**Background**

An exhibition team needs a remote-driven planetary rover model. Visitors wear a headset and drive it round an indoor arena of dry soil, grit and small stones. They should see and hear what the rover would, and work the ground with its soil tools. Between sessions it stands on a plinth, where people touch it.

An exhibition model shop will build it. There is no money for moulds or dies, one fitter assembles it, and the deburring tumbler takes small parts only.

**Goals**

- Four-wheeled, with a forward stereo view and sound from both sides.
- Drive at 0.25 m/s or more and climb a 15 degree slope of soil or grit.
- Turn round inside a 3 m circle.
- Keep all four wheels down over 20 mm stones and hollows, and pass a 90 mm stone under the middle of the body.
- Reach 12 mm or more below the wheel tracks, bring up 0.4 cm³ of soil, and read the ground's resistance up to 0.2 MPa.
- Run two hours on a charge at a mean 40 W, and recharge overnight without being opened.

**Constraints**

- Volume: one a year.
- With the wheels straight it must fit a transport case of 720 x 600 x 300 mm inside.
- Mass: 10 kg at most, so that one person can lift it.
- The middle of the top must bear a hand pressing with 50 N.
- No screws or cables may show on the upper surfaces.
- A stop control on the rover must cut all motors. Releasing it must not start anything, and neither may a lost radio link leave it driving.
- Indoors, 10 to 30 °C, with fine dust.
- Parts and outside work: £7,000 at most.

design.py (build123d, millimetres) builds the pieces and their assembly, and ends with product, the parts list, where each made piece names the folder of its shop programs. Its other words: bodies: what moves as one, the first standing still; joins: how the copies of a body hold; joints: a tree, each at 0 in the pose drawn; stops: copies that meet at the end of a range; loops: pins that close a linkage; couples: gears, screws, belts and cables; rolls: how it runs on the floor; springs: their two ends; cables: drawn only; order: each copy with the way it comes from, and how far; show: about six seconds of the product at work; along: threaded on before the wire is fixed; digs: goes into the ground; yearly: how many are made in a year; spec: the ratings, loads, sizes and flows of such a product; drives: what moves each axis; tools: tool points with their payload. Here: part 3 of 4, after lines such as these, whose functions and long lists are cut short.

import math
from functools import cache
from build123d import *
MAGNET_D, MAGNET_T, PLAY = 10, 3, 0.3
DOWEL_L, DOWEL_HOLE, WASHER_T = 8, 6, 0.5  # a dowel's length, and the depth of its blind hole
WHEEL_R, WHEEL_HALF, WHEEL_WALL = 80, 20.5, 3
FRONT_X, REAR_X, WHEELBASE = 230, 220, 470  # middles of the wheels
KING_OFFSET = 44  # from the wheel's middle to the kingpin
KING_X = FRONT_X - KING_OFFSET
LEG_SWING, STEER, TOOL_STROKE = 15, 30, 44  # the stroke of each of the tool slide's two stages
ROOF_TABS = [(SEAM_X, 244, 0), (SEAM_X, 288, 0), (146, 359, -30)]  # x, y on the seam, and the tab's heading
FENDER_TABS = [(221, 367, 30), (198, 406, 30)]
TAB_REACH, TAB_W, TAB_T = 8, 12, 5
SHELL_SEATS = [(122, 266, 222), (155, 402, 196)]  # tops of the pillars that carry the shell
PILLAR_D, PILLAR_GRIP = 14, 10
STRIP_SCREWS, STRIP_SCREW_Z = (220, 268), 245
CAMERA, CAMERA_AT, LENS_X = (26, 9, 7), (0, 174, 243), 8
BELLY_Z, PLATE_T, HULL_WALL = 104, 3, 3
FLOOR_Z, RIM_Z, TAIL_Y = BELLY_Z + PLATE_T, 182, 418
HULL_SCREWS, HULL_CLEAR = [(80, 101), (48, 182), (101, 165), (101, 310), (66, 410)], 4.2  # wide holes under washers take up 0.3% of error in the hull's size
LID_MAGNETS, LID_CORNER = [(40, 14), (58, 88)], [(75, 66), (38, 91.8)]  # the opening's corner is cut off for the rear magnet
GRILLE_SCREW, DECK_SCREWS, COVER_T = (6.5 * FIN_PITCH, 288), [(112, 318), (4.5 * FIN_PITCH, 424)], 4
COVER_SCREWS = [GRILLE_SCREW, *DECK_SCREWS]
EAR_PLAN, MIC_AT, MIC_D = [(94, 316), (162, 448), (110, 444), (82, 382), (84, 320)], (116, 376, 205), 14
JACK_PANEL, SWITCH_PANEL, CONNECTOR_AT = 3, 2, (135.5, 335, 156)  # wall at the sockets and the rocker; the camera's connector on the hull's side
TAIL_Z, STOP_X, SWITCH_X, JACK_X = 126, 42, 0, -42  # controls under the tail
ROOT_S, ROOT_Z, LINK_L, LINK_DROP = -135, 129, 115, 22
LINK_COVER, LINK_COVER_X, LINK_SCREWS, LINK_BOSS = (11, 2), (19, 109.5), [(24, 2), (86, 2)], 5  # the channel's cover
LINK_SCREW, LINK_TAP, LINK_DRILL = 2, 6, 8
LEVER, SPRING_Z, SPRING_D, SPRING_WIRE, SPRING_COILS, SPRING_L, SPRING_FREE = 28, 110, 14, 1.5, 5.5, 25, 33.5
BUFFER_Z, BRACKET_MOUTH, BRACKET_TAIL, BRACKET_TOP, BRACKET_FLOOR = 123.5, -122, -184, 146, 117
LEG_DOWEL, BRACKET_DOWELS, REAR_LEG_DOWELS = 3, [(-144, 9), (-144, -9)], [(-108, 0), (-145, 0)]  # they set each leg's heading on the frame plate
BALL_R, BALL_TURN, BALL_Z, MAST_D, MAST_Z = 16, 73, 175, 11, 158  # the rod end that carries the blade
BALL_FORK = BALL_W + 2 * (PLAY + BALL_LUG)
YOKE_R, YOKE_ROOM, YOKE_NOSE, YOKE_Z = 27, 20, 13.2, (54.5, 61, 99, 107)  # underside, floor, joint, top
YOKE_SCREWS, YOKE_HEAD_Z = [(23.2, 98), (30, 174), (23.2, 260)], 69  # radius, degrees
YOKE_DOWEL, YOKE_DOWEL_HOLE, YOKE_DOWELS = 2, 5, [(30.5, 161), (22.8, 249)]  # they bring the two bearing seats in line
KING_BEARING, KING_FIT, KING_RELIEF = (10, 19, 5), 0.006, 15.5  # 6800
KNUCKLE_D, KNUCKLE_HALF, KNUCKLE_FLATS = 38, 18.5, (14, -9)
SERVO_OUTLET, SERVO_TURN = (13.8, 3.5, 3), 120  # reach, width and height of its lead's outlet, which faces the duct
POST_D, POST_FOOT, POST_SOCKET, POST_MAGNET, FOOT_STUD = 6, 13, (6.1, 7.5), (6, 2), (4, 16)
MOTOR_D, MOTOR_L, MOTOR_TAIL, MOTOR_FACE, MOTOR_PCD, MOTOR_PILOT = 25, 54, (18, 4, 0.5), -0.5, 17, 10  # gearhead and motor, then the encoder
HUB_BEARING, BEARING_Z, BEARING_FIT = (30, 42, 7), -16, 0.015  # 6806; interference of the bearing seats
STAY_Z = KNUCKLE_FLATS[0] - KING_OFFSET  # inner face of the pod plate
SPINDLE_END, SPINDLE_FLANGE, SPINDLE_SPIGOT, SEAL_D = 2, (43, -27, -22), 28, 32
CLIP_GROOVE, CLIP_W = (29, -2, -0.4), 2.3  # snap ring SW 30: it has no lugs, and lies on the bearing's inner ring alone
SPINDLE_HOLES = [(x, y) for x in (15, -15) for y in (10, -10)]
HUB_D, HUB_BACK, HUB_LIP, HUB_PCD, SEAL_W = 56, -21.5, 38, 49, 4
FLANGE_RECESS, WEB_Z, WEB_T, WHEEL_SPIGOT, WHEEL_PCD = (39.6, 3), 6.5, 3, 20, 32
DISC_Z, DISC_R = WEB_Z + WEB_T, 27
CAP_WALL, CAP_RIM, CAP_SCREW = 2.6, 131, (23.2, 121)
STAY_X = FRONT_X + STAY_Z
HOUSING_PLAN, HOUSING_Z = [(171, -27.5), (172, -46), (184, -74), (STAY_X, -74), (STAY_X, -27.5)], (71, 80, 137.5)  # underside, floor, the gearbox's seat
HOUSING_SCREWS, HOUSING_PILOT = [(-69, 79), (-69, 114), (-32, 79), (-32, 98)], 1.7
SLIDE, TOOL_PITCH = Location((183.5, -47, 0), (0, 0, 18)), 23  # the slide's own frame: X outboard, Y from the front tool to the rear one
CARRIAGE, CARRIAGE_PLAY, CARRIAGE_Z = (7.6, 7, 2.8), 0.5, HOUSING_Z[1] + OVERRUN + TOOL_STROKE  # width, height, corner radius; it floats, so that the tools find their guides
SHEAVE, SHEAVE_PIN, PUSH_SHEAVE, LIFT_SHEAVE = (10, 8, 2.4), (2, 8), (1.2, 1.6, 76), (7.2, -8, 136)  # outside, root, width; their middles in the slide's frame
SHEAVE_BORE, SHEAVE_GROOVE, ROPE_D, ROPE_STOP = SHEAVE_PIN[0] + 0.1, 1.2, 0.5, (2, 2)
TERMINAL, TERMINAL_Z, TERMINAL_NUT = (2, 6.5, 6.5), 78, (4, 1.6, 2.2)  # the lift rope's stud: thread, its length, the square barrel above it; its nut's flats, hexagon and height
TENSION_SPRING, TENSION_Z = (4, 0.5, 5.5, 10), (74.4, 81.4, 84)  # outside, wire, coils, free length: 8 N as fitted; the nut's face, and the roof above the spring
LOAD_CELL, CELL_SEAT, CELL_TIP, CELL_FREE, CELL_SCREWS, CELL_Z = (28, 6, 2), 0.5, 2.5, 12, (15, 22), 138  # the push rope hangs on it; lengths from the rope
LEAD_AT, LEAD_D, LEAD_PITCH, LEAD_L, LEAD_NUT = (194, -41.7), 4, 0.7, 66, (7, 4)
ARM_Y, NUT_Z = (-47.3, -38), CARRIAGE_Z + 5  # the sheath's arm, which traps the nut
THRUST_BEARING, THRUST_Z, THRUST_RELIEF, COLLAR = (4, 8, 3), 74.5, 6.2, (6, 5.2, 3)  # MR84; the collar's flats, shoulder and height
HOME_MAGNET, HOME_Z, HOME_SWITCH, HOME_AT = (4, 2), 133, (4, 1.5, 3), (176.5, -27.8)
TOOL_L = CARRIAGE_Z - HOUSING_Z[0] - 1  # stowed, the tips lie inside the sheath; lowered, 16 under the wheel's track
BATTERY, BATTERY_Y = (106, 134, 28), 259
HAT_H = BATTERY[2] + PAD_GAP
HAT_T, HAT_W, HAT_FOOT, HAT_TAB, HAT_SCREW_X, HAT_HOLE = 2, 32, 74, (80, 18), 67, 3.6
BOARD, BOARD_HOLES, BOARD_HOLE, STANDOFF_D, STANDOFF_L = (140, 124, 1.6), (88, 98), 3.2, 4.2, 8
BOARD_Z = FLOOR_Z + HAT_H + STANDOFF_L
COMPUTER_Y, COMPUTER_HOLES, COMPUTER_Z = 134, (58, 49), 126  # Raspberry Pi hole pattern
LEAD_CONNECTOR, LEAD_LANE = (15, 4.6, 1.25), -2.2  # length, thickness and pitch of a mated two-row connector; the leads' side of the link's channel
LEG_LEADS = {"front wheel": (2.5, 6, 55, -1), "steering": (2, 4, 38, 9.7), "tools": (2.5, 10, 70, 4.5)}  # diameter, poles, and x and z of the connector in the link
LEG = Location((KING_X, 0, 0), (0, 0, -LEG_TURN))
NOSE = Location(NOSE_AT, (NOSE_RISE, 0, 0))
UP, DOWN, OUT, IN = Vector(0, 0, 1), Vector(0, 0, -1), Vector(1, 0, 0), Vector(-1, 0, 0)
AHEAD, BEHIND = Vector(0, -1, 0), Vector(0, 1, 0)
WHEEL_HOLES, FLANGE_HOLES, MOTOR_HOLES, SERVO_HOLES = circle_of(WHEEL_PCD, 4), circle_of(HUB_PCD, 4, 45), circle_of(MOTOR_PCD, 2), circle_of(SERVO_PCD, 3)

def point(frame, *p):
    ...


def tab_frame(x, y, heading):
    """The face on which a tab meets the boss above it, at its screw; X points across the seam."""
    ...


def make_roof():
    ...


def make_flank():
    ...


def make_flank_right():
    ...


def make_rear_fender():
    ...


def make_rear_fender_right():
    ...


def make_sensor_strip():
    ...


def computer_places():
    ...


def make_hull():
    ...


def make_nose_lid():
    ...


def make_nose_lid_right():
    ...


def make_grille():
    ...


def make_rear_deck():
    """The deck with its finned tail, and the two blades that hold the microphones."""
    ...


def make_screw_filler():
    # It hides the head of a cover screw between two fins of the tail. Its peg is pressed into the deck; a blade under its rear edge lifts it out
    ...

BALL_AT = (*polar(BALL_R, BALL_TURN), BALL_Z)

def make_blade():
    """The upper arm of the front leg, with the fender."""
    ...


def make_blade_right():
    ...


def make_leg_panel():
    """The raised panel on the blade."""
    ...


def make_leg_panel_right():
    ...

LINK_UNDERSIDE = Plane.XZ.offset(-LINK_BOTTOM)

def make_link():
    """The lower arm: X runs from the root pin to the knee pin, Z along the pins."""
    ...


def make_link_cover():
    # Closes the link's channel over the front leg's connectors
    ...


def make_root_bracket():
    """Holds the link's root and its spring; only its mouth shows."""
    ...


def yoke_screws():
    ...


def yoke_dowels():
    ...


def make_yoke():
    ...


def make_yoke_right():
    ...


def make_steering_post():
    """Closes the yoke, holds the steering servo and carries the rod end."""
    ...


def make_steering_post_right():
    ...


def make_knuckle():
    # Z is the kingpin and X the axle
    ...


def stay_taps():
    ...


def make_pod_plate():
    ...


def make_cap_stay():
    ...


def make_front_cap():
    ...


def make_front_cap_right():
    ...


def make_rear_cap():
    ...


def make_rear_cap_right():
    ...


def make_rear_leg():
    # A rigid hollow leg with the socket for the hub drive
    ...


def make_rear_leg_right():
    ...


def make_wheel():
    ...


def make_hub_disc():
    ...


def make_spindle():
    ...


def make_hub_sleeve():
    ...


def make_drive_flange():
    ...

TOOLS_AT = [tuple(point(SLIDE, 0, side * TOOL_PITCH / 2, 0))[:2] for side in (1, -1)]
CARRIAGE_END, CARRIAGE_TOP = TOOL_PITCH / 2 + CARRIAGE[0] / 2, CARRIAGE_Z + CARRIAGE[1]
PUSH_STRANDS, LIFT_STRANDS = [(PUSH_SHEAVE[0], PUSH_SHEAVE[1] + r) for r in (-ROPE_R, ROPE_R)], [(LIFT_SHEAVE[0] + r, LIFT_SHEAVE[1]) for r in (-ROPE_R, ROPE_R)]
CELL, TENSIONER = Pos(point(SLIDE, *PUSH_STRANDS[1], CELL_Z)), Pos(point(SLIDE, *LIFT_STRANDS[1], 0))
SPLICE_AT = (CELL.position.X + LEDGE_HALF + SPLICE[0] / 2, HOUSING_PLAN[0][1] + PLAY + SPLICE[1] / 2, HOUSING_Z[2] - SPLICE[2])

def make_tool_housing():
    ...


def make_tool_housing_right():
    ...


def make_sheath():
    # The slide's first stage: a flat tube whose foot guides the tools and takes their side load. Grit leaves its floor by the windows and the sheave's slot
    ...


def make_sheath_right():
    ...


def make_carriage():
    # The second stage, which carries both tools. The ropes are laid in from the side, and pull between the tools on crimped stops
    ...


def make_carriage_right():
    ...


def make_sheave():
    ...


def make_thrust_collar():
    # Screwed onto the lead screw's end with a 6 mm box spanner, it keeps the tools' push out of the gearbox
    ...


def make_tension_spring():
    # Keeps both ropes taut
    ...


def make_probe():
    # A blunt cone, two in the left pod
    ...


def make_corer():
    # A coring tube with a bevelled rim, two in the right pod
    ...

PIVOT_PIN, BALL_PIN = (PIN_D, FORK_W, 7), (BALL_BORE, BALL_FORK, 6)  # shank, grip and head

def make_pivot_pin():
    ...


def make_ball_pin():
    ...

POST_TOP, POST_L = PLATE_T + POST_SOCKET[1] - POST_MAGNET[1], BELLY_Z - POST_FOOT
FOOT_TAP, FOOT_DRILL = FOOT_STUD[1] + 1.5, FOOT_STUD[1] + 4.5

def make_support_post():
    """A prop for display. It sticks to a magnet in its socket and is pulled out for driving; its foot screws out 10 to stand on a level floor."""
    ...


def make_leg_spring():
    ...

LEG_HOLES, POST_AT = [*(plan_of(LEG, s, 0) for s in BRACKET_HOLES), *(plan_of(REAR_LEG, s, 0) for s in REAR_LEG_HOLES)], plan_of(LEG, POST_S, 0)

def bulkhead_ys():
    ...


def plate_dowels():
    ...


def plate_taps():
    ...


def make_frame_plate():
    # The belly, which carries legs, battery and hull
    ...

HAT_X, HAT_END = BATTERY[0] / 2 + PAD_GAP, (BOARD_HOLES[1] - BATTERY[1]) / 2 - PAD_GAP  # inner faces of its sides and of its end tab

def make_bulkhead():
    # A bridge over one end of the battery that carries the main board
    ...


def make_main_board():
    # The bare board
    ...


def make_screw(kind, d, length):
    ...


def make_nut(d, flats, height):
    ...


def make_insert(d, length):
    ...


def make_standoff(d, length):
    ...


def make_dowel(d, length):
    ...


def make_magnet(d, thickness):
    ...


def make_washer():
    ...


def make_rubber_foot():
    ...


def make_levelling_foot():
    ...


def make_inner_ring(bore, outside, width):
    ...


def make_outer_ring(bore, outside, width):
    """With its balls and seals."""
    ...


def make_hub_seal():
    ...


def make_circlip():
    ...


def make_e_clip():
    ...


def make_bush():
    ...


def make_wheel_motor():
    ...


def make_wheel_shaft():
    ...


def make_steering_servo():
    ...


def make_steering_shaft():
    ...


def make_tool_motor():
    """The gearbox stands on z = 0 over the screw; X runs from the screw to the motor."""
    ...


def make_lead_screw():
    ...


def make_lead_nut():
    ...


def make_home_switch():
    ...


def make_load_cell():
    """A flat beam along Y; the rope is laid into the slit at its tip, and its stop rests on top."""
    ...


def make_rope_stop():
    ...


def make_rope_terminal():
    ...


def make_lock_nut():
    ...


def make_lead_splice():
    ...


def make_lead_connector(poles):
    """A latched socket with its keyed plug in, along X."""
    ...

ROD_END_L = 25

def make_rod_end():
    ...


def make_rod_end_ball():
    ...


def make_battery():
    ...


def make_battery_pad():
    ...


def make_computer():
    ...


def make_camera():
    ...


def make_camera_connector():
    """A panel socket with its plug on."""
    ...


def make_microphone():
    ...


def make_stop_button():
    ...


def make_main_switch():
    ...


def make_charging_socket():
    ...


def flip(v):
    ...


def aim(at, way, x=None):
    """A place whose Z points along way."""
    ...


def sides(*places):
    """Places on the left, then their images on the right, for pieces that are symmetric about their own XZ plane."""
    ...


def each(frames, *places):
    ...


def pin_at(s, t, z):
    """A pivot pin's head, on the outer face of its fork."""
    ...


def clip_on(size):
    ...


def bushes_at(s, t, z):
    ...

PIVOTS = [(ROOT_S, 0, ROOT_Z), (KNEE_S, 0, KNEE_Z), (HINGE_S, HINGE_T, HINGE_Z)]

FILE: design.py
HUBS = [*sides(aim((FRONT_X, 0, WHEEL_R), OUT, UP)), *sides(aim((REAR_X, WHEELBASE, WHEEL_R), OUT, UP))]  # front left, front right, rear left, rear right
KING, LINK = Pos(KING_X, 0, 0), LEG * Pos(ROOT_S, 0, ROOT_Z) * Rot(0, LINK_DROP, 0)
SERVO, BALL, TOOL = aim((KING_X, 0, YOKE_Z[3]), DOWN, OUT), LEG * Pos(BALL_AT), aim((*LEAD_AT, HOUSING_Z[2]), UP, BEHIND)
SHEAVES, CONNECTOR = [SLIDE * aim(PUSH_SHEAVE, OUT, UP), SLIDE * aim(LIFT_SHEAVE, BEHIND, OUT)], aim(CONNECTOR_AT, OUT, UP)
LINKS, SERVO_CASE = [at * Rot(90, 0, 0) for at in sides(LINK)], SERVO * Rot(0, 0, -SERVO_TURN)
MOTORS = [hub * Location((0, 0, MOTOR_FACE), (0, 0, 180 * (k % 2))) for k, hub in enumerate(HUBS)]  # each lead leaves forward
ROPE_STOPS = [SLIDE * Pos(*PUSH_STRANDS[0], CARRIAGE_TOP - ROPE_STOP[1]), SLIDE * Pos(*LIFT_STRANDS[0], CARRIAGE_Z), CELL * Pos(0, 0, LOAD_CELL[2] - CELL_SEAT)]
lead_connectors = lambda name: each(LINKS, Pos(*LEG_LEADS[name][2:], LEAD_LANE))
BALL_PIN_AT = BALL * aim((0, -BALL_FORK / 2, 0), (0, -1, 0), OUT)
BULKHEADS = [Location((0, y, FLOOR_Z), (0, 0, turn)) for y, turn in zip(bulkhead_ys(), (0, 180))]
TAIL_WALL = 1.3 * HULL_WALL

tail = lambda x, depth=0.0: aim((x, TAIL_Y - depth, TAIL_Z), (0, 1, 0), OUT)
from_below = lambda x, y, z: aim((x, y, z), DOWN)

if __name__ == "__main__":
    wheel, disc, spindle, sleeve, flange = make_wheel(), make_hub_disc(), make_spindle(), make_hub_sleeve(), make_drive_flange()
    link, bracket, knuckle, pod_plate, cap_stay, bulkhead = make_link(), make_root_bracket(), make_knuckle(), make_pod_plate(), make_cap_stay(), make_bulkhead()
    pin, ball_pin, spring, probe, corer = make_pivot_pin(), make_ball_pin(), make_leg_spring(), make_probe(), make_corer()
    motor, shaft, servo, servo_shaft = make_wheel_motor(), make_wheel_shaft(), make_steering_servo(), make_steering_shaft()
    tool_motor, lead_screw, lead_nut, rod_end, ball = make_tool_motor(), make_lead_screw(), make_lead_nut(), make_rod_end(), make_rod_end_ball()
    hub_inner, hub_outer, king_inner, king_outer = (make(*size) for size in (HUB_BEARING, KING_BEARING) for make in (make_inner_ring, make_outer_ring))
    seal, circlip, e_clip, bush, magnet, foot, microphone = make_hub_seal(), make_circlip(), make_e_clip(), make_bush(), make_magnet(MAGNET_D, MAGNET_T), make_rubber_foot(), make_microphone()
    small_insert, m3_insert, m4_insert, mast_insert = make_insert(2.5, 5), make_insert(3, 6), make_insert(4, 6), make_insert(4, 8)
    sheave, collar, thrust_inner, thrust_outer = make_sheave(), make_thrust_collar(), make_inner_ring(*THRUST_BEARING), make_outer_ring(*THRUST_BEARING)
    sheave_pin, yoke_dowel, leg_dowel = make_dowel(*SHEAVE_PIN), make_dowel(YOKE_DOWEL, DOWEL_L), make_dowel(LEG_DOWEL, DOWEL_L)
    home_magnet, home_switch, washer = make_magnet(*HOME_MAGNET), make_home_switch(), make_washer()
    link_cover, tension_spring, load_cell, splice = make_link_cover(), make_tension_spring(), make_load_cell(), make_lead_splice()
    rope_stop, terminal, lock_nut = make_rope_stop(), make_rope_terminal(), make_lock_nut()
    connectors = {name: make_lead_connector(poles) for name, (_, poles, *_) in LEG_LEADS.items()}
    board_standoff, pad, socket_nut, filler = make_standoff(3, STANDOFF_L), make_battery_pad(), make_nut(8, 13, 4), make_screw_filler()
    hub_bearings = each(HUBS, Pos(0, 0, BEARING_Z), Pos(0, 0, BEARING_Z + HUB_BEARING[2]))
    king_bearings = sides(KING * Pos(0, 0, YOKE_Z[1] - KING_BEARING[2]), KING * Pos(0, 0, YOKE_Z[2]))
    stays = lambda x, y: [Pos(at, y, WHEEL_R) * Plane.YZ.location for at in (x + STAY_Z, -x - STAY_Z - PLATE_T)]
    cap_screws = lambda x, y: sides(*(aim((x + STAY_Z - 5, y + side * CAP_SCREW[0], CAP_SCREW[1]), IN) for side in (1, -1)))
    board_holes = each(BULKHEADS, *(Pos(side * BOARD_HOLES[0] / 2, 0, HAT_H) for side in (1, -1)))
    thrust_bearings, lid_magnets = sides(Pos(*LEAD_AT, THRUST_Z)), sides(*(NOSE * Pos(*at) for at in LID_MAGNETS))
    computer_holes = [Pos(*at, COMPUTER_Z) for at in computer_places()]
    assembly = Compound(children=[
        Pos(0, 0, BELLY_Z) * make_frame_plate(),  # Frame plate-1
        Pos() * make_hull(),  # Hull-1
        Pos() * make_grille(),  # Grille-1
        Pos() * make_rear_deck(),  # Rear deck-1
        NOSE * make_nose_lid(),  # Left nose lid-1
        NOSE * make_nose_lid_right(),  # Right nose lid-1
        Pos() * make_roof(),  # Roof-1
        Pos() * make_sensor_strip(),  # Sensor strip-1
        Pos() * make_flank(),  # Left flank-1
        Pos() * make_flank_right(),  # Right flank-1
        Pos() * make_rear_fender(),  # Left rear fender-1
        Pos() * make_rear_fender_right(),  # Right rear fender-1
        Pos() * make_blade(),  # Left blade-1
        Pos() * make_blade_right(),  # Right blade-1
        Pos() * make_leg_panel(),  # Left leg panel-1
        Pos() * make_leg_panel_right(),  # Right leg panel-1
        Pos() * make_rear_leg(),  # Left rear leg-1
        Pos() * make_rear_leg_right(),  # Right rear leg-1
        Pos(KING_X, 0, 0) * make_yoke(),  # Left yoke-1
        Pos(-KING_X, 0, 0) * make_yoke_right(),  # Right yoke-1
        Pos(KING_X, 0, 0) * make_steering_post(),  # Left steering post-1
        Pos(-KING_X, 0, 0) * make_steering_post_right(),  # Right steering post-1
        Pos(FRONT_X, 0, WHEEL_R) * make_front_cap(),  # Left front cap-1
        Pos(-FRONT_X, 0, WHEEL_R) * make_front_cap_right(),  # Right front cap-1
        Pos(REAR_X, WHEELBASE, WHEEL_R) * make_rear_cap(),  # Left rear cap-1
        Pos(-REAR_X, WHEELBASE, WHEEL_R) * make_rear_cap_right(),  # Right rear cap-1
        Pos() * make_tool_housing(),  # Left tool housing-1
        Pos() * make_tool_housing_right(),  # Right tool housing-1
        Pos() * make_sheath(),  # Left sheath-1
        Pos() * make_sheath_right(),  # Right sheath-1
        Pos() * make_carriage(),  # Left carriage-1
        Pos() * make_carriage_right(),  # Right carriage-1
        *[at * bracket for at in sides(LEG)],  # Root bracket
        *[at * link for at in LINKS],  # Link
        *[at * link_cover for at in each(LINKS, LINK_UNDERSIDE.location)],  # Link cover
        *[at * make_screw("ISO10642", LINK_SCREW, 6) for at in each(LINKS, *(LINK_UNDERSIDE.location * Pos(*c) for c in LINK_SCREWS))],  # Link screw
        *[at * connectors["front wheel"] for at in lead_connectors("front wheel")],  # Wheel lead connector
        *[at * connectors["steering"] for at in lead_connectors("steering")],  # Steering lead connector
        *[at * connectors["tools"] for at in lead_connectors("tools")],  # Tool lead connector
        *[at * spring for at in sides(LEG * Pos(ROOT_S - LEVER, 0, SPRING_Z))],  # Leg spring
        *[at * foot for at in sides(LEG * aim((ROOT_S - LEVER, 0, BUFFER_Z), DOWN))],  # Bump buffer
        *[at * pin for at in sides(*(pin_at(*p) for p in PIVOTS))],  # Pivot pin
        *[at * e_clip for at in sides(*(pin_at(*p) * clip_on(PIVOT_PIN) for p in PIVOTS), BALL_PIN_AT * clip_on(BALL_PIN))],  # Pin clip
        *[at * bush for at in sides(*(b for p in PIVOTS for b in bushes_at(*p)))],  # Bush
        *[at * knuckle for at in sides(KING * Pos(0, 0, WHEEL_R))],  # Knuckle
        *[at * king_inner for at in king_bearings],  # Kingpin bearing inner
        *[at * king_outer for at in king_bearings],  # Kingpin bearing outer
        *[at * servo for at in sides(SERVO_CASE)],  # Steering servo
        *[at * servo_shaft for at in sides(SERVO)],  # Steering shaft
        *[at * make_screw("ISO10642", 2, 6) for at in sides(*(KING * from_below(*c, YOKE_Z[2] + KING_BEARING[2] + 0.41) for c in SERVO_HOLES))],  # Servo screw
        *[at * make_screw("ISO4762", 2.5, 35) for at in sides(*(KING * from_below(*c, YOKE_HEAD_Z) for c in yoke_screws()))],  # Yoke screw
        *[at * small_insert for at in sides(*(KING * from_below(*c, YOKE_Z[2]) for c in yoke_screws()))],  # Yoke insert
        *[at * yoke_dowel for at in sides(*(KING * Pos(*c, YOKE_Z[2] - DOWEL_L / 2) for c in yoke_dowels()))],  # Yoke dowel
        *[at * mast_insert for at in sides(BALL * Pos(0, 0, MAST_Z - BALL_Z))],  # Mast insert
        *[at * rod_end for at in sides(BALL)],  # Rod end
        *[at * ball for at in sides(BALL)],  # Rod end ball
        *[at * ball_pin for at in sides(BALL_PIN_AT)],  # Ball pin
        *[at * pod_plate for at in stays(FRONT_X, 0)],  # Pod plate
        *[at * cap_stay for at in stays(REAR_X, WHEELBASE)],  # Cap stay
        *[at * make_screw("ISO7380", 3, 8) for at in cap_screws(FRONT_X, 0) + cap_screws(REAR_X, WHEELBASE)],  # Cap screw
        *[at * spindle for at in HUBS],  # Spindle
        *[at * make_screw("ISO4762", 3, 30) for at in each(HUBS, *(aim((*c, KNUCKLE_FLATS[1] - KING_OFFSET), DOWN) for c in SPINDLE_HOLES))],  # Spindle screw
        *[at * motor for at in MOTORS],  # Wheel motor
        *[at * shaft for at in each(HUBS, Pos(0, 0, MOTOR_FACE))],  # Wheel shaft
        *[at * make_screw("ISO10642", 2.5, 6) for at in each(HUBS, *(Pos(*c, SPINDLE_END) for c in MOTOR_HOLES))],  # Motor screw
        *[at * hub_inner for at in hub_bearings],  # Hub bearing inner
        *[at * hub_outer for at in hub_bearings],  # Hub bearing outer
        *[at * circlip for at in each(HUBS, Pos(0, 0, CLIP_GROOVE[1]))],  # Circlip
        *[at * seal for at in each(HUBS, Pos(0, 0, HUB_BACK))],  # Hub seal
        *[at * sleeve for at in HUBS],  # Hub sleeve
        *[at * flange for at in HUBS],  # Drive flange
        *[at * make_screw("ISO10642", 2.5, 12) for at in each(HUBS, *(Pos(*c, WEB_Z) for c in FLANGE_HOLES))],  # Flange screw
        *[at * wheel for at in HUBS],  # Wheel
        *[at * make_screw("ISO7380", 3, 6) for at in each(HUBS, *(Pos(*c, DISC_Z) for c in WHEEL_HOLES))],  # Wheel screw
        *[at * disc for at in HUBS],  # Hub disc
        *[at * magnet for at in each(HUBS, Pos(0, 0, DISC_Z))],  # Disc magnet
        *[at * tool_motor for at in sides(TOOL)],  # Tool motor
        *[at * lead_screw for at in sides(TOOL)],  # Lead screw
        *[at * lead_nut for at in sides(Pos(*LEAD_AT, NUT_Z))],  # Lead nut
        *[at * thrust_inner for at in thrust_bearings],  # Thrust bearing inner
        *[at * thrust_outer for at in thrust_bearings],  # Thrust bearing outer
        *[at * collar for at in thrust_bearings],  # Thrust collar
        *[at * sheave for at in sides(*SHEAVES)],  # Sheave
        *[at * Pos(0, 0, -SHEAVE_PIN[1] / 2) * sheave_pin for at in sides(*SHEAVES)],  # Sheave pin
        *[at * rope_stop for at in sides(*ROPE_STOPS)],  # Rope stop
        *[at * terminal for at in sides(TENSIONER * Pos(0, 0, TERMINAL_Z))],  # Rope terminal
        *[at * tension_spring for at in sides(TENSIONER * Pos(0, 0, TENSION_Z[0]))],  # Tension spring
        *[at * lock_nut for at in sides(TENSIONER * from_below(0, 0, TENSION_Z[0]))],  # Tension nut
        *[at * load_cell for at in (CELL, Pos(flip(CELL.position)))],  # Load cell
        *[at * make_screw("TAPPING", 2.2, 6.5) for at in sides(*(CELL * Pos(0, y, LOAD_CELL[2]) for y in CELL_SCREWS))],  # Load cell screw
        *[at * splice for at in sides(Pos(SPLICE_AT))],  # Lead splice
        *[at * home_magnet for at in sides(SLIDE * aim((0, CARRIAGE_END - 0.2, HOME_Z), AHEAD))],  # Home magnet
        *[at * home_switch for at in (Pos(*HOME_AT, HOME_Z), Pos(flip((*HOME_AT, HOME_Z))))],  # Home switch
        *[Pos(*c, CARRIAGE_Z) * probe for c in TOOLS_AT],  # Probe
        *[Pos(flip((*c, CARRIAGE_Z))) * corer for c in TOOLS_AT],  # Corer
        *[at * m3_insert for at in sides(*(from_below(*c, CARRIAGE_Z) for c in TOOLS_AT))],  # Tool insert
        *[at * make_screw("TAPPING", 2.2, 9.5) for at in sides(*(aim((STAY_X + PLATE_T, *c), OUT) for c in HOUSING_SCREWS))],  # Housing screw
        *[at * m4_insert for at in sides(*(from_below(*c, FLOOR_Z) for c in LEG_HOLES))],  # Leg insert
        *[at * make_screw("ISO7380", 4, 8) for at in sides(*(from_below(*c, BELLY_Z) for c in LEG_HOLES))],  # Leg screw
        *[Pos(*c, BELLY_Z) * leg_dowel for c in plate_dowels()],  # Leg dowel
        Pos(*POST_AT, BELLY_Z + POST_TOP) * make_magnet(*POST_MAGNET),  # Post magnet-1
        Pos(*POST_AT, BELLY_Z) * make_support_post(),  # Support post-1
        Pos(*POST_AT, POST_FOOT) * make_levelling_foot(),  # Post foot-1
        *[at * m3_insert for at in sides(*(from_below(*c, FLOOR_Z) for c in HULL_SCREWS))],  # Hull insert
        *[at * washer for at in sides(*(from_below(*c, BELLY_Z) for c in HULL_SCREWS))],  # Hull washer
        *[at * make_screw("ISO7380", 3, 8) for at in sides(*(from_below(*c, BELLY_Z - WASHER_T) for c in HULL_SCREWS))],  # Hull screw
        *[at * m3_insert for at in sides(*(Pos(*c, RIM_Z) for c in COVER_SCREWS))],  # Cover insert
        *[at * make_screw("ISO7380", 3, 10) for at in sides(*(Pos(*c, RIM_Z + COVER_T) for c in COVER_SCREWS))],  # Cover screw
        *[Pos(side * DECK_SCREWS[1][0], 0, 0) * filler for side in (1, -1)],  # Screw filler
        *[at * make_screw("TAPPING", 2.9, 13) for at in sides(*(tab_frame(*t) * from_below(0, 0, -TAB_T) for t in ROOF_TABS + FENDER_TABS))],  # Shell screw
        *[from_below(0, y, STRIP_SCREW_Z) * make_screw("TAPPING", 2.9, 13) for y in STRIP_SCREWS],  # Strip screw
        *[at * m3_insert for at in sides(*(from_below(*c) for c in SHELL_SEATS))],  # Pillar insert
        *[at * Pos(0, 0, PILLAR_GRIP) * make_screw("ISO4762", 3, 16) for at in sides(*(from_below(*c) for c in SHELL_SEATS))],  # Pillar screw
        *[at * Pos(0, 0, -MAGNET_T) * magnet for at in lid_magnets],  # Hull magnet
        *[at * magnet for at in lid_magnets],  # Lid magnet
        Pos(0, BATTERY_Y, FLOOR_Z) * make_battery(),  # Battery-1
        *[at * bulkhead for at in BULKHEADS],  # Bulkhead
        *[at * pad for at in each(BULKHEADS, Pos(0, 0, HAT_H), aim((0, HAT_END, HAT_H - 10), AHEAD, OUT), *sides(aim((HAT_X, 0, HAT_H / 2), OUT, BEHIND)))],  # Battery pad
        *[Pos(*c, FLOOR_Z + HAT_T) * make_screw("ISO7380", 3, 5) for c in plate_taps()],  # Bulkhead screw
        *[at * board_standoff for at in board_holes],  # Board standoff
        Pos(0, BATTERY_Y, BOARD_Z) * make_main_board(),  # Main board-1
        *[at * Pos(0, 0, STANDOFF_L + BOARD[2]) * make_screw("ISO7380", 3, 6) for at in board_holes],  # Board screw
        *[at * small_insert for at in computer_holes],  # Computer insert
        Pos(0, COMPUTER_Y, COMPUTER_Z) * make_computer(),  # Computer-1
        *[at * Pos(0, 0, 1.4) * make_screw("ISO7380", 2.5, 6) for at in computer_holes],  # Computer screw
        Pos(CAMERA_AT) * make_camera(),  # Camera-1
        CONNECTOR * make_camera_connector(),  # Camera connector-1
        *[at * microphone for at in sides(aim(Vector(MIC_AT) + IN * 0.5, OUT))],  # Microphone
        tail(STOP_X) * make_stop_button(),  # Stop button-1
        tail(STOP_X, TAIL_WALL + 3) * make_nut(16, 19, 3),  # Stop button nut-1
        tail(SWITCH_X) * make_main_switch(),  # Main switch-1
        tail(JACK_X) * make_charging_socket(),  # Charging socket-1
        *[at * socket_nut for at in (tail(JACK_X, JACK_PANEL + 4), CONNECTOR * Pos(0, 0, -JACK_PANEL - 4))],  # Socket nut
    ])


# The product

SIDES = ("Left", "Right")
CORNERS = ("left front", "right front", "left rear", "right rear")
WHITE, BLACK, DARK, PALE, BRONZE = "#f1efe8 paint", "#26282a paint", "#3a3e42 paint", "#c3c3c1 paint", "#7d6533 paint"


def one(name, k=0):
    return [f"{name}-{k + 1}"]


def some(name, k, per):
    """The k-th set of per copies."""
    return [f"{name}-{k * per + i + 1}" for i in range(per)]


def handed(name, k):
    return [f"{SIDES[k]} {name}-1"]


def on(k, v):
    """A point or direction of the left side, on side k."""
    return list(flip(v) if k % 2 else Vector(v))


def along(frame, *v):
    return point(frame, *v) - frame.position


def put(copies, way=None, travel=30, **more):
    return {"put": copies, **({"from": list(way), "travel": travel} if way is not None else {}), **more}


def group(name, *steps):
    return {"group": name, "steps": list(steps)}


def made(name, material, finish):
    return {name: {"folder": name.lower().replace(" ", "_"), "material": material, "finish": finish}}


def female(d, pitch, holes, z0, z1):
    return [{"male": False, "d": d, "pitch": pitch, "from": [*at, z0], "to": [*at, z1]} for at in holes]


def male(d, pitch, z0, z1):
    return [{"male": True, "d": d, "pitch": pitch, "from": [0, 0, z0], "to": [0, 0, z1]}]


pieces = {}
for name, finish in {"Hull": BLACK, "Grille": BLACK, "Rear deck": BLACK, "Screw filler": BLACK, "Roof": WHITE, "Sensor strip": BLACK, "Root bracket": PALE, "Link cover": PALE, "Wheel": BRONZE, "Hub disc": BLACK}.items():
    pieces |= made(name, "PA12", finish)
for name, finish in {"nose lid": DARK, "flank": WHITE, "rear fender": WHITE, "blade": BLACK, "leg panel": DARK, "rear leg": PALE, "yoke": PALE, "steering post": PALE,
                     "front cap": BLACK, "rear cap": BLACK, "tool housing": BLACK, "sheath": "black plastic", "carriage": "white plastic"}.items():
    for side in SIDES:
        pieces |= made(f"{side} {name}", "PA12", finish)
for name, material, finish in [("Frame plate", "aluminium 5052-H32", BLACK), ("Bulkhead", "aluminium 5052-H32", "aluminium"), ("Pod plate", "aluminium 5052-H32", BLACK), ("Cap stay", "aluminium 5052-H32", BLACK),
                               ("Link", "aluminium 6061-T6", PALE), ("Knuckle", "aluminium 7075-T6", "aluminium"), ("Spindle", "aluminium 7075-T6", "aluminium"), ("Hub sleeve", "aluminium 6061-T6", "black anodised aluminium"),
                               ("Drive flange", "steel C45", "blackened steel"), ("Pivot pin", "stainless steel 420", "stainless steel"),
                               ("Ball pin", "alloy steel 42CrMo4", "blackened steel"), ("Support post", "alloy steel 42CrMo4", "blackened steel"),
                               ("Probe", "brass C360", "brass"), ("Corer", "brass C360", "brass"), ("Sheave", "brass C360", "brass"), ("Thrust collar", "brass C360", "brass"),
                               ("Leg spring", "spring steel", "spring steel"), ("Tension spring", "spring steel", "spring steel"), ("Main board", "FR4", "green")]:
    pieces |= made(name, material, finish)
for name, threads in {"Frame plate": female(3, 0.5, plate_taps(), 0, PLATE_T), "Pod plate": female(3, 0.5, stay_taps(), 0, PLATE_T), "Cap stay": female(3, 0.5, stay_taps(), 0, PLATE_T),
                      "Thrust collar": female(LEAD_D, LEAD_PITCH, [(0, 0)], 0, -COLLAR[2]), "Support post": female(FOOT_STUD[0], 0.7, [(0, 0)], -POST_L, FOOT_TAP - POST_L)}.items():
    pieces[name]["threads"] = threads
pieces |= {name: {"bought": what} for name, what in {
    "Servo screw": "ISO10642 M2x6", "Yoke screw": "ISO4762 M2.5x35", "Cap screw": "ISO7380 M3x8", "Spindle screw": "ISO4762 M3x30", "Motor screw": "ISO10642 M2.5x6", "Flange screw": "ISO10642 M2.5x12",
    "Wheel screw": "ISO7380 M3x6", "Housing screw": "TAPPING 2.2x9.5", "Leg screw": "ISO7380 M4x8", "Hull screw": "ISO7380 M3x8", "Cover screw": "ISO7380 M3x10", "Shell screw": "TAPPING 2.9x13",
    "Strip screw": "TAPPING 2.9x13", "Bulkhead screw": "ISO7380 M3x5", "Board screw": "ISO7380 M3x6", "Computer screw": "ISO7380 M2.5x6", "Pillar screw": "ISO4762 M3x16", "Load cell screw": "TAPPING 2.2x6.5",
    "Yoke insert": "INSERT M2.5x5", "Mast insert": "INSERT M4x8", "Tool insert": "INSERT M3x6", "Leg insert": "INSERT M4x6", "Hull insert": "INSERT M3x6", "Cover insert": "INSERT M3x6",
    "Pillar insert": "INSERT M3x6", "Computer insert": "INSERT M2.5x5", "Hull washer": "ISO7089 M3", "Board standoff": "STANDOFF M3x8", "Pin clip": "DIN6799 3.2",
    "Disc magnet": "MAGNET 10x3", "Hull magnet": "MAGNET 10x3", "Lid magnet": "MAGNET 10x3", "Home magnet": "MAGNET 4x2", "Post magnet": "MAGNET 6x2", "Bump buffer": "FOOT 8x3",
    "Link screw": "ISO10642 M2x6", "Tension nut": "ISO10511 M2", "Sheave pin": "ISO2338 2x8", "Yoke dowel": "ISO2338 2x8", "Leg dowel": "ISO2338 3x8",
    "Kingpin bearing inner": "BEARING 6800", "Kingpin bearing outer": "BEARING 6800", "Main switch": "SWITCH rocker", "Charging socket": "JACK 5.5x2.1", "Socket nut": "ISO4035 M8x1"}.items()}
for name in ("Housing screw", "Cover screw", "Cap screw", "Hull screw", "Hull washer", "Leg screw", "Pin clip"):
    pieces[name]["finish"] = "blackened steel"
# Wheels: 8.7 mN m x 150 x 0.78 = 1 N m. Steering: 8 mN m x 196 x 0.77 = 1.2 N m; in a collision the servo's clutch slips at 2 N m, ahead of its encoder.
# Tools: 15 N at the tips is 60 N at the nut, with the friction of both stages, and 25 mN m at the screw; the gear motor is rated at 49.
# The push rope carries the tips' force and the spring's 8 N: 23 N in use and 63 N at peak, of the 190 N that break it. The load cell is tared on the way down, and reads the tips to 1 N.
WHEEL_UNIT = "coreless planetary gear motor 25 x 58, 12 V 8 W, 150:1, 36 rpm, with magnetic encoder and flying lead"
SERVO_UNIT = "planetary servo motor 22 x 44, 12 V 5 W flat motor, 196:1, run at 10 rpm, with driver, overload clutch, absolute encoder and flying lead"
TOOL_UNIT = "N20 gear motor with folded-back lead screw, 12 V 2 W, 100:1, 215 rpm, with encoder, M4 x 66 screw with slotted tip and nut"
THRUST_UNIT = "ball bearing MR84-ZZ 4 x 8 x 3"
HUB_UNIT, ROD_END_UNIT = "ball bearing 6806-2RS C3 30 x 42 x 7", "rod end M4, 4 mm bore, shank cut to 25"
for name, (what, material, finish, grams, more) in {
    "Wheel motor": (WHEEL_UNIT, "steel", "steel", 120, {"threads": female(2.5, 0.45, MOTOR_HOLES, 0, -5)}), "Wheel shaft": (WHEEL_UNIT, "steel", "steel", 4, {}),
    "Steering servo": (SERVO_UNIT, "steel", "steel", 65, {"threads": female(2, 0.4, SERVO_HOLES, 0, -5)}), "Steering shaft": (SERVO_UNIT, "steel", "steel", 4, {}),
    "Tool motor": (TOOL_UNIT, "steel", "steel", 14, {}), "Lead screw": (TOOL_UNIT, "steel", "steel", 6, {"threads": male(LEAD_D, LEAD_PITCH, 0, -LEAD_L)}), "Lead nut": (TOOL_UNIT, "brass", "brass", 1, {}),
    "Thrust bearing inner": (THRUST_UNIT, "steel", "steel", 0.2, {}), "Thrust bearing outer": (THRUST_UNIT, "steel", "steel", 0.4, {}),
    "Home switch": ("Hall-effect switch, TO-92 flat, 3.3 V", "bakelite", "black plastic", 0.1, {}),
    "Load cell": ("planar beam load cell 28 x 6 x 2, 100 N, full bridge 1 kohm, 1 mV/V", "steel", "stainless steel", 2.5, {}),
    "Rope stop": ("stop sleeve 2 x 2, crimped on 0.5 mm wire rope", "brass", "brass", 0.05, {}),
    "Rope terminal": ("threaded terminal M2, swaged on 0.5 mm wire rope", "steel", "stainless steel", 0.3, {"threads": male(TERMINAL[0], 0.4, 0, -TERMINAL[1])}),
    "Lead splice": ("potted cable splice 4.5 x 4.5 x 10", "PA6", "black plastic", 0.3, {}),
    **{f"{piece} lead connector": (f"latching micro connector, socket and keyed plug, two rows at 1.25 mm, {LEG_LEADS[name][1]} poles, 2 A", "PA6", "black plastic", 0.5, {})
       for piece, name in zip(("Wheel", "Steering", "Tool"), LEG_LEADS)},
    "Post foot": ("levelling foot M4 x 16 with an 8 mm pad and a self-locking thread", "steel", "black rubber", 2, {"threads": male(FOOT_STUD[0], 0.7, 0, FOOT_STUD[1])}),
    "Hub bearing inner": (HUB_UNIT, "steel", "steel", 9, {}), "Hub bearing outer": (HUB_UNIT, "steel", "steel", 16, {}),
    "Rod end": (ROD_END_UNIT, "steel", "blackened steel", 6, {"threads": male(4, 0.7, -8, -ROD_END_L)}), "Rod end ball": (ROD_END_UNIT, "steel", "steel", 2, {}),
    "Hub seal": ("lip seal G 32 x 42 x 4, NBR", "rubber NBR", "black rubber", 4, {}), "Circlip": ("snap ring SW 30 x 1.5, a circlip without lugs", "spring steel", "blackened steel", 2.5, {"flexible": True}),
    "Bush": ("flanged polymer plain bearing bush 5 x 6 x 6", "PA6-GF30", "grey plastic", 0.1, {}),
    "Battery pad": ("self-adhesive foam pad 30 x 14 x 3", "foam", "black rubber", 0.2, {}),
    "Camera connector": ("M8 panel connector with its cable plug, 4 poles", "PA6", "black plastic", 10, {"threads": male(8, 1, 0, -9)}),
    "Battery": ("LiFePO4 battery pack 12.8 V 6.6 Ah, 4S2P 26650, with protection, 15 A fuse and thermistor", "PVC", "blue plastic", 720, {}),
    "Computer": ("Raspberry Pi 3 A+ computer with radio, 5 V 4 W", "FR4", "green plastic", 29, {}), "Camera": ("USB stereo camera module 26 x 9 x 7, 5 V 1 W", "ABS", "black plastic", 4, {}),
    "Microphone": ("round I2S microphone module 14 x 3, 3.3 V", "FR4", "black plastic", 1, {}),
    "Stop button": ("latching stop button 16 mm, normally closed, 24 V 3 A", "PA6", "#c0281e plastic", 16, {"threads": male(16, 1, 0, -12)}),
    "Stop button nut": ("panel nut M16 x 1", "brass", "nickel", 2, {"threads": female(16, 1, [(0, 0)], 0, 3)}),
}.items():
    pieces[name] = {"bought": what, "material": material, "finish": finish, "grams": grams, **more}

bodies, joins, joints, drives, order = {"chassis": [], "post": ["Support post-1", "Post foot-1"]}, [], [], [], []
loops, couples, springs, stops, tools, cables = [], [], [], [], [], []


def join(copies, hosts, how):
    joins.extend([copy, hosts[k % len(hosts)], how] for k, copy in enumerate(copies))


def joint(name, kind, parent, child, at, axis, **more):
    joints.append({"name": name, "type": kind, "on": parent, "moves": child, "at": at, "axis": axis, **more})


def hub_fixed(k):
    return [*one("Spindle", k), *one("Wheel motor", k), *some("Motor screw", k, 2), *some("Hub bearing inner", k, 2), *one("Circlip", k), *some("Spindle screw", k, 4), *some("Cap screw", k, 2)]


def leg_connectors(k):
    return [f"{name} lead connector-{k + 1}" for name in ("Wheel", "Steering", "Tool")]


def wheel_steps(k):
    out = on(k, OUT)
    return [put(one("Wheel", k), out, 50), put(some("Wheel screw", k, 4), out, 20), put([f"@disc {k}"], out, 20)]

# Hub drives
for k, corner in enumerate(CORNERS):
    out, inward = on(k, OUT), on(k, IN)
    inner, outer = some("Hub bearing inner", k, 2), some("Hub bearing outer", k, 2)
    bodies[f"{corner} wheel"] = [*one("Wheel", k), *one("Hub sleeve", k), *one("Drive flange", k), *one("Wheel shaft", k), *outer, *one("Hub seal", k), *some("Flange screw", k, 4),
                                 *some("Wheel screw", k, 4), *one("Hub disc", k), *one("Disc magnet", k)]
    joint(f"{corner} wheel", "hinge", f"{SIDES[k].lower()} pod" if k < 2 else "chassis", f"{corner} wheel", list(HUBS[k].position), [1, 0, 0])
    drives.append({"joint": f"{corner} wheel", "by": one("Wheel motor", k) + one("Wheel shaft", k), "rated": 1, "peak": 2, "speed": 216})
    join(outer + one("Hub seal", k), one("Hub sleeve", k), "press")
    join(inner, one("Spindle", k), "press")
    join(one("Disc magnet", k), one("Hub disc", k), "glue")
    join(one("Disc magnet", k), one("Drive flange", k), "magnet")
    order += [group(f"hub {k}", put(one("Hub sleeve", k)), put(one("Hub seal", k), inward, 10), *(put([a, b], out, 20) for a, b in zip(inner, outer))),
              group(f"drive {k}", put(one("Spindle", k)), put(one("Wheel motor", k) + one("Wheel shaft", k), inward, 45), put(some("Motor screw", k, 2), out, 15), put([f"@hub {k}"], out, 35),
                    put(one("Circlip", k), out, 15), put(one("Drive flange", k), out, 15), put(some("Flange screw", k, 4), out, 20),
                    put(one("Pod plate" if k < 2 else "Cap stay", k % 2), inward, 30)),
              group(f"disc {k}", put(one("Hub disc", k)), put(one("Disc magnet", k), inward, 10))]

# Legs
for k, side in enumerate(s.lower() for s in SIDES):
    out, inward, t, back = on(k, OUT), on(k, IN), on(k, along(LEG, 0, 1, 0)), on(k, along(LEG, 0, -1, 0))
    lift = t if k else back  # turning about it lifts the wheel
    (root, knee, hinge), pins, clips, bushes = (on(k, point(LEG, *p)) for p in PIVOTS), some("Pivot pin", k, 3), some("Pin clip", k, 4), some("Bush", k, 6)
    inner, outer, inserts = some("Kingpin bearing inner", k, 2), some("Kingpin bearing outer", k, 2), some("Leg insert", k, 4)
    yoke, post, blade, housing, sheath, carriage = (handed(name, k) for name in ("yoke", "steering post", "blade", "tool housing", "sheath", "carriage"))
    sheaves, sheave_pins, thrust = some("Sheave", k, 2), some("Sheave pin", k, 2), one("Thrust bearing inner", k) + one("Thrust bearing outer", k)
    stop_sleeves, tips, link_cover = some("Rope stop", k, 3), some(("Probe", "Corer")[k], 0, 2), one("Link cover", k) + some("Link screw", k, 2)
    tensioner = one("Rope terminal", k) + one("Tension spring", k) + one("Tension nut", k)
    across_slide, along_slide = on(k, along(SLIDE, 1, 0, 0)), on(k, along(SLIDE, 0, 1, 0))
    bodies |= {f"{side} link": [*one("Link", k), *bushes[:4], *link_cover, *leg_connectors(k)],
               f"{side} upright": [*yoke, *post, pins[1], clips[1], *outer, *one("Steering servo", k), *some("Servo screw", k, 3), *some("Yoke screw", k, 3), *some("Yoke insert", k, 3),
                                   *some("Yoke dowel", k, 2), *one("Mast insert", k), *one("Rod end", k)],
               f"{side} blade": [*blade, *handed("leg panel", k), pins[2], *clips[2:], *one("Rod end ball", k), *one("Ball pin", k)],
               f"{side} pod": [*one("Knuckle", k), *inner, *one("Steering shaft", k), *one("Pod plate", k), *hub_fixed(k), *handed("front cap", k), *housing, *some("Housing screw", k, 4),
                               *one("Tool motor", k), thrust[1], *one("Home switch", k), *tensioner, *one("Load cell", k), *some("Load cell screw", k, 2), stop_sleeves[2], *one("Lead splice", k)],
               f"{side} sheath": [*sheath, *one("Lead nut", k), *sheave_pins],
               f"{side} tools": [*carriage, *tips, *some("Tool insert", k, 2), *one("Home magnet", k), *stop_sleeves[:2]],
               f"{side} lead screw": [*one("Lead screw", k), thrust[0], *one("Thrust collar", k)]}
    joint(f"{side} leg", "hinge", "chassis", f"{side} link", root, lift, range=[-LEG_SWING, LEG_SWING], lifted=True)
    joint(f"{side} knee", "hinge", f"{side} link", f"{side} upright", knee, lift)
    joint(f"{side} blade", "hinge", "chassis", f"{side} blade", hinge, lift)
    joint(f"{side} steering", "hinge", f"{side} upright", f"{side} pod", on(k, (KING_X, 0, WHEEL_R)), [0, 0, 1], range=[-STEER, STEER])
    joint(f"{side} tools", "slide", f"{side} pod", f"{side} sheath", on(k, point(SLIDE, 0, 0, CARRIAGE_Z)), [0, 0, -1], range=[0, TOOL_STROKE])
    joint(f"{side} carriage", "slide", f"{side} sheath", f"{side} tools", on(k, point(SLIDE, 0, 0, CARRIAGE_Z)), [0, 0, -1])
    couples.append({"follows": f"{side} carriage", "drive": f"{side} tools", "ratio": 1, "cable": True})
    for copy, at, name in zip(sheaves, SHEAVES, ("lower", "upper")):
        bodies[f"{side} {name} sheave"] = [copy]
        joint(f"{side} {name} sheave", "hinge", f"{side} sheath", f"{side} {name} sheave", on(k, at.position), on(k, along(at, 0, 0, 1)))
    joint(f"{side} lead screw", "hinge", f"{side} pod", f"{side} lead screw", on(k, TOOL.position), [0, 0, 1])
    loops.append({"between": [f"{side} upright", f"{side} blade"], "type": "ball", "at": on(k, BALL.position), "axis": lift})
    couples.append({"follows": f"{side} lead screw", "drive": f"{side} tools", "ratio": 360 / LEAD_PITCH, "between": one("Lead screw", k) + one("Lead nut", k), "unit": True})
    drives += [{"joint": f"{side} steering", "by": one("Steering servo", k) + one("Steering shaft", k), "rated": 1.2, "peak": 2, "speed": 60},
               {"joint": f"{side} tools", "by": one("Tool motor", k) + one("Lead screw", k), "rated": 60, "peak": 110, "speed": 2.5}]
    springs.append({"copy": one("Leg spring", k)[0], "from": ["chassis", on(k, point(LEG, ROOT_S - LEVER, 0, SPRING_Z))], "to": [f"{side} link", on(k, point(LEG, ROOT_S - LEVER, 0, SPRING_Z + SPRING_L))]})
    stops += [{"joint": f"{side} leg", "at": LEG_SWING, "between": one("Link", k) + one("Bump buffer", k)}, {"joint": f"{side} leg", "at": -LEG_SWING, "between": one("Link", k) + one("Root bracket", k)},
              {"joint": f"{side} tools", "at": 0, "between": sheath + one("Tool motor", k)}, {"joint": f"{side} tools", "at": TOOL_STROKE, "between": sheath + housing}]
    tools.append({"on": tips[1], "at": on(k, (*TOOLS_AT[1], CARRIAGE_Z - TOOL_L)), "payload_kg": 0.05})  # an estimate
    for copies, hosts, how in [(bushes[:4], one("Link", k), "press"), (bushes[4:], one("Hull"), "press"), (inner, one("Knuckle", k), "press"),
                               (inserts[:2], one("Root bracket", k), "press"), (inserts[2:], handed("rear leg", k), "press"), (some("Yoke insert", k, 3) + one("Mast insert", k), post, "press"),
                               (some("Tool insert", k, 2), carriage, "press"), (one("Home magnet", k), carriage, "glue"), (sheave_pins, sheath, "glue"), (thrust[1:], housing, "glue"),
                               (one("Home switch", k) + one("Lead splice", k), housing, "glue"), (one("Thrust collar", k), one("Lead screw", k), "glue"), (some("Yoke dowel", k, 2), yoke, "press"), (handed("leg panel", k), blade, "glue"),
                               (one("Bump buffer", k), one("Root bracket", k), "glue"), (one("Rod end", k), one("Mast insert", k), "glue"),
                               (one("Microphone", k), one("Rear deck"), "glue"), (some("Pillar insert", k, 2), [*handed("flank", k), "Roof-1"], "press"),
                               (some("Hull magnet", k, 2), one("Hull"), "glue"), (some("Lid magnet", k, 2), handed("nose lid", k), "glue"), (some("Lid magnet", k, 2), some("Hull magnet", k, 2), "magnet"),
                               (some("Battery pad", k, 4), one("Bulkhead", k), "glue")]:
        join(copies, hosts, how)
    order += [group(f"link {k}", put(one("Link", k)), put(bushes[0:4:2], back, 10), put(bushes[1:4:2], t, 10)),
              group(f"root {k}", put(one("Root bracket", k)), put(inserts[:2] + ([] if k else one("Post magnet")), DOWN, 10), put(one("Bump buffer", k), UP, 25), put(one("Leg spring", k), UP, 35),
                    put([f"@link {k}"], path=[[0, 0, 1], on(k, along(LINK, -135, 0, 0))]), put(pins[:1], back, 32), put(clips[:1], DOWN, 12)),
              group(f"rear leg {k}", put(handed("rear leg", k)), put(inserts[2:], DOWN, 10)),
              group(f"carriage {k}", put(carriage), put(some("Tool insert", k, 2), DOWN, 10), put(one("Home magnet", k), along_slide, 6), put(stop_sleeves[:1], UP, 8), put(stop_sleeves[1:2], DOWN, 6)),
              group(f"sheath {k}", put(sheath), put([f"@carriage {k}"], UP, 20), put(tips, DOWN, 62), put(sheaves[:1], DOWN, 12), put(sheave_pins[:1], across_slide, 12),
                    put(sheaves[1:], across_slide, 12), put(sheave_pins[1:], -Vector(along_slide), 20)),
              group(f"tools {k}", put(housing), put(one("Home switch", k), UP, 10), put([f"@sheath {k}"], UP, 70), put(tensioner[:1], path=[[0, 0, 14], on(k, OUT * 12)]),
                    put(tensioner[1:2], DOWN, 12), put(tensioner[2:], DOWN, 8), put(one("Load cell", k), UP, 10), put(some("Load cell screw", k, 2) + stop_sleeves[2:], UP, 12),
                    put(one("Tool motor", k) + one("Lead screw", k) + one("Lead nut", k), out, 15), put(thrust, DOWN, 10), put(one("Thrust collar", k), DOWN, 8), put(one("Lead splice", k), BEHIND, 15)),
              group(f"pod {k}", put(one("Knuckle", k)), put([inner[0], outer[0]], DOWN, 10), put([inner[1], outer[1]], UP, 10), put([f"@drive {k}"], out, 30), put(some("Spindle screw", k, 4), inward, 35)),
              group(f"post {k}", put(post), put(some("Yoke insert", k, 3), DOWN, 10), put(one("Mast insert", k), UP, 12), put(one("Steering servo", k) + one("Steering shaft", k), UP, 70),
                    put(some("Servo screw", k, 3), DOWN, 15)),
              group(f"corner {k}", put(yoke), put(some("Yoke dowel", k, 2), UP, 10), put([f"@pod {k}"], UP, 60), put([f"@post {k}"], UP, 70), put(some("Yoke screw", k, 3), DOWN, 45),
                    put([f"@tools {k}"], inward, 55), put(some("Housing screw", k, 4), out, 15), *wheel_steps(k), put(handed("front cap", k), UP, 70),
                    put(some("Cap screw", k, 2), inward, 15), put(one("Rod end", k) + one("Rod end ball", k), UP, 25)),
              group(f"blade {k}", put(blade), put(handed("leg panel", k), UP, 12)),
              group(f"lid {k}", put(handed("nose lid", k)), put(some("Lid magnet", k, 2), along(NOSE, 0, 0, -1), 8))]

# Body and shell
NOSE_UP = along(NOSE, 0, 0, 1)
join(some("Hull insert", 0, 10) + some("Cover insert", 0, 6) + some("Computer insert", 0, 4), one("Hull"), "press")
join(some("Board standoff", 0, 4), ["Bulkhead-1", "Bulkhead-1", "Bulkhead-2", "Bulkhead-2"], "press")
join(one("Main switch"), one("Hull"), "snap")
join(some("Screw filler", 0, 2), one("Rear deck"), "press")
join(one("Camera"), one("Sensor strip"), "glue")
join(one("Post magnet"), one("Root bracket"), "glue")
join(some("Leg dowel", 0, 8), one("Frame plate"), "press")
joint("post", "slide", "chassis", "post", [*POST_AT, BELLY_Z], [0, 0, -1], range=[0, POST_TOP], loose=True)
order += [*(group(f"bulkhead {k}", put(one("Bulkhead", k)), put(some("Board standoff", k, 2) + some("Battery pad", k, 4), DOWN, 35)) for k in (0, 1)),
          group("hull", put(one("Hull")), put(some("Hull insert", 0, 10), DOWN, 10), put(some("Cover insert", 0, 6) + some("Computer insert", 0, 4), UP, 50),
                put(some("Hull magnet", 0, 4), NOSE_UP, 8), *(put([some("Bush", k, 6)[4 + i]], on(k, along(LEG, 0, 2 * i - 1, 0)), 8) for k in (0, 1) for i in (0, 1)),
                put(["Stop button-1", "Main switch-1", "Charging socket-1"], BEHIND, 35), put(["Stop button nut-1", "Socket nut-1"], AHEAD, 28),
                put(["Camera connector-1"], OUT, 20), put(["Socket nut-2"], path=[[-60, 0, 0], [0, 0, -70]]), put(one("Computer"), path=[[0, 0, 5], [0, 130, 0], [0, 0, 70]]), put(some("Computer screw", 0, 4), UP, 50)),
          group("deck", put(one("Rear deck")), *(put(one("Microphone", k), on(k, OUT), 8) for k in (0, 1))),
          group("strip", put(one("Sensor strip")), put(one("Camera"), DOWN, 12)),
          group("shell", put(one("Roof")), put(["@strip"], UP, 25), put(some("Strip screw", 0, 2), DOWN, 18),
                *(step for k in (0, 1) for step in (put(handed("flank", k), DOWN, 40), put(some("Shell screw", k, 5)[:3], DOWN, 18), put(handed("rear fender", k), DOWN, 40),
                                                    put(some("Shell screw", k, 5)[3:], DOWN, 18), put(some("Pillar insert", k, 2), DOWN, 12)))),
          group("support", put(one("Support post")), put(one("Post foot"), DOWN, 20)),
          put(one("Frame plate")), put(some("Leg dowel", 0, 8), UP, 10), put(["@root 0", "@root 1", "@rear leg 0", "@rear leg 1"], UP, 40), put(some("Leg screw", 0, 8), DOWN, 12),
          put(one("Battery"), UP, 40), put(["@bulkhead 0", "@bulkhead 1"], UP, 40), put(some("Bulkhead screw", 0, 4), UP, 40), put(one("Main board"), UP, 30),
          put(some("Board screw", 0, 4), UP, 15), put(["@hull"], UP, 70), put(some("Hull washer", 0, 10), DOWN, 5), put(some("Hull screw", 0, 10), DOWN, 12)]
for k in (0, 1):
    pins, clips, back, outward = some("Pivot pin", k, 3), some("Pin clip", k, 4), on(k, along(LEG, 0, -1, 0)), on(k, along(LEG, 1, 0, 0))
    under_link = on(k, along(LINK, 0, 0, -1))
    order += [put([f"@drive {k + 2}"], on(k, OUT), 40), put(some("Spindle screw", k + 2, 4), on(k, IN), 50), *wheel_steps(k + 2), put(handed("rear cap", k), UP, 70), put(some("Cap screw", k + 2, 2), on(k, IN), 15),
              put([f"@corner {k}"], outward, 40), put(pins[1:2], back, 32), put(clips[1:2], DOWN, 12),
              *(put([leg_connectors(k)[n]], under_link, 25) for n in (1, 2, 0)), put(one("Link cover", k), under_link, 10), put(some("Link screw", k, 2), under_link, 12),
              put([f"@blade {k}"], UP, 90), put(pins[2:], back, 32), put(clips[2:3], DOWN, 12), put(one("Ball pin", k), back, 24), put(clips[3:], outward, 8)]
order += [put(one("Grille"), path=[[0, 100, 0], [0, 0, 40]]), put(["Cover screw-1", "Cover screw-4"], UP, 40), put(["@deck"], UP, 50), put([f"Cover screw-{n}" for n in (2, 3, 5, 6)], UP, 40), put(some("Screw filler", 0, 2), UP, 30),
          put(["@lid 0", "@lid 1"], NOSE_UP, 6), put(["@shell"], UP, 150), put(some("Pillar screw", 0, 4), DOWN, 120), put(["@support"], DOWN, 14)]


def cable(d, *way, finish="black rubber"):
    """A cable from (body, point) to (body, point); each corner between them is rounded as widely as its two runs allow."""
    at = [Vector(p) for _, p in way]
    runs = [(b - a).normalized() for a, b in zip(at, at[1:])]
    turns = [0, *(math.tan(math.radians(a.get_angle(b)) / 2) for a, b in zip(runs, runs[1:])), 0]
    room = [(b - a).length / max(turns[n] + turns[n + 1], 0.01) for n, (a, b) in enumerate(zip(at, at[1:]))]
    through = [(way[0][0], at[0], runs[0])]
    for n in range(1, len(way) - 1):
        a, b, r = runs[n - 1], runs[n], min(*room[n - 1:n + 1], BEND_R)
        crown = at[n] + (b - a).normalized() * r * (math.hypot(1, turns[n]) - 1)
        through += [(way[n][0], p, heading) for p, heading in ((at[n] - a * r * turns[n], a), (crown, (a + b).normalized()), (at[n] + b * r * turns[n], b))]
    through.append((way[-1][0], at[-1], runs[-1]))
    spaced = [through[0], *(q for p, q in zip(through, through[1:-1]) if min((q[1] - p[1]).length, (q[1] - at[-1]).length) > 0.5), through[-1]]
    cables.append({"d": d, "finish": finish, "through": [[body, list(p), list(heading)] for body, p, heading in spaced]})


# Plugs on the main board: x, y from its middle; the legs' plugs are given for the left side
PLUGS = {"front wheel": (64, -36), "steering": (64, -19), "tools": (64, -3), "rear wheel": (64, 30), "microphone": (64, 45),
         "battery": (-22, 56), "thermistor": (-32, 56), "switch": (6, 55), "stop": (30, 56), "charge": (-58, 56), "computer": (24, -57)}
BEND_R = 40  # the widest bend of a cable


def plug(name, rise=16):
    """The first points of a cable: on its plug, and the corner above it."""
    x, y = PLUGS[name]
    return [(x, BATTERY_Y + y, BOARD_Z + BOARD[2] + z) for z in (0, rise)]


def fixed(*points):
    return [("chassis", p) for p in points]
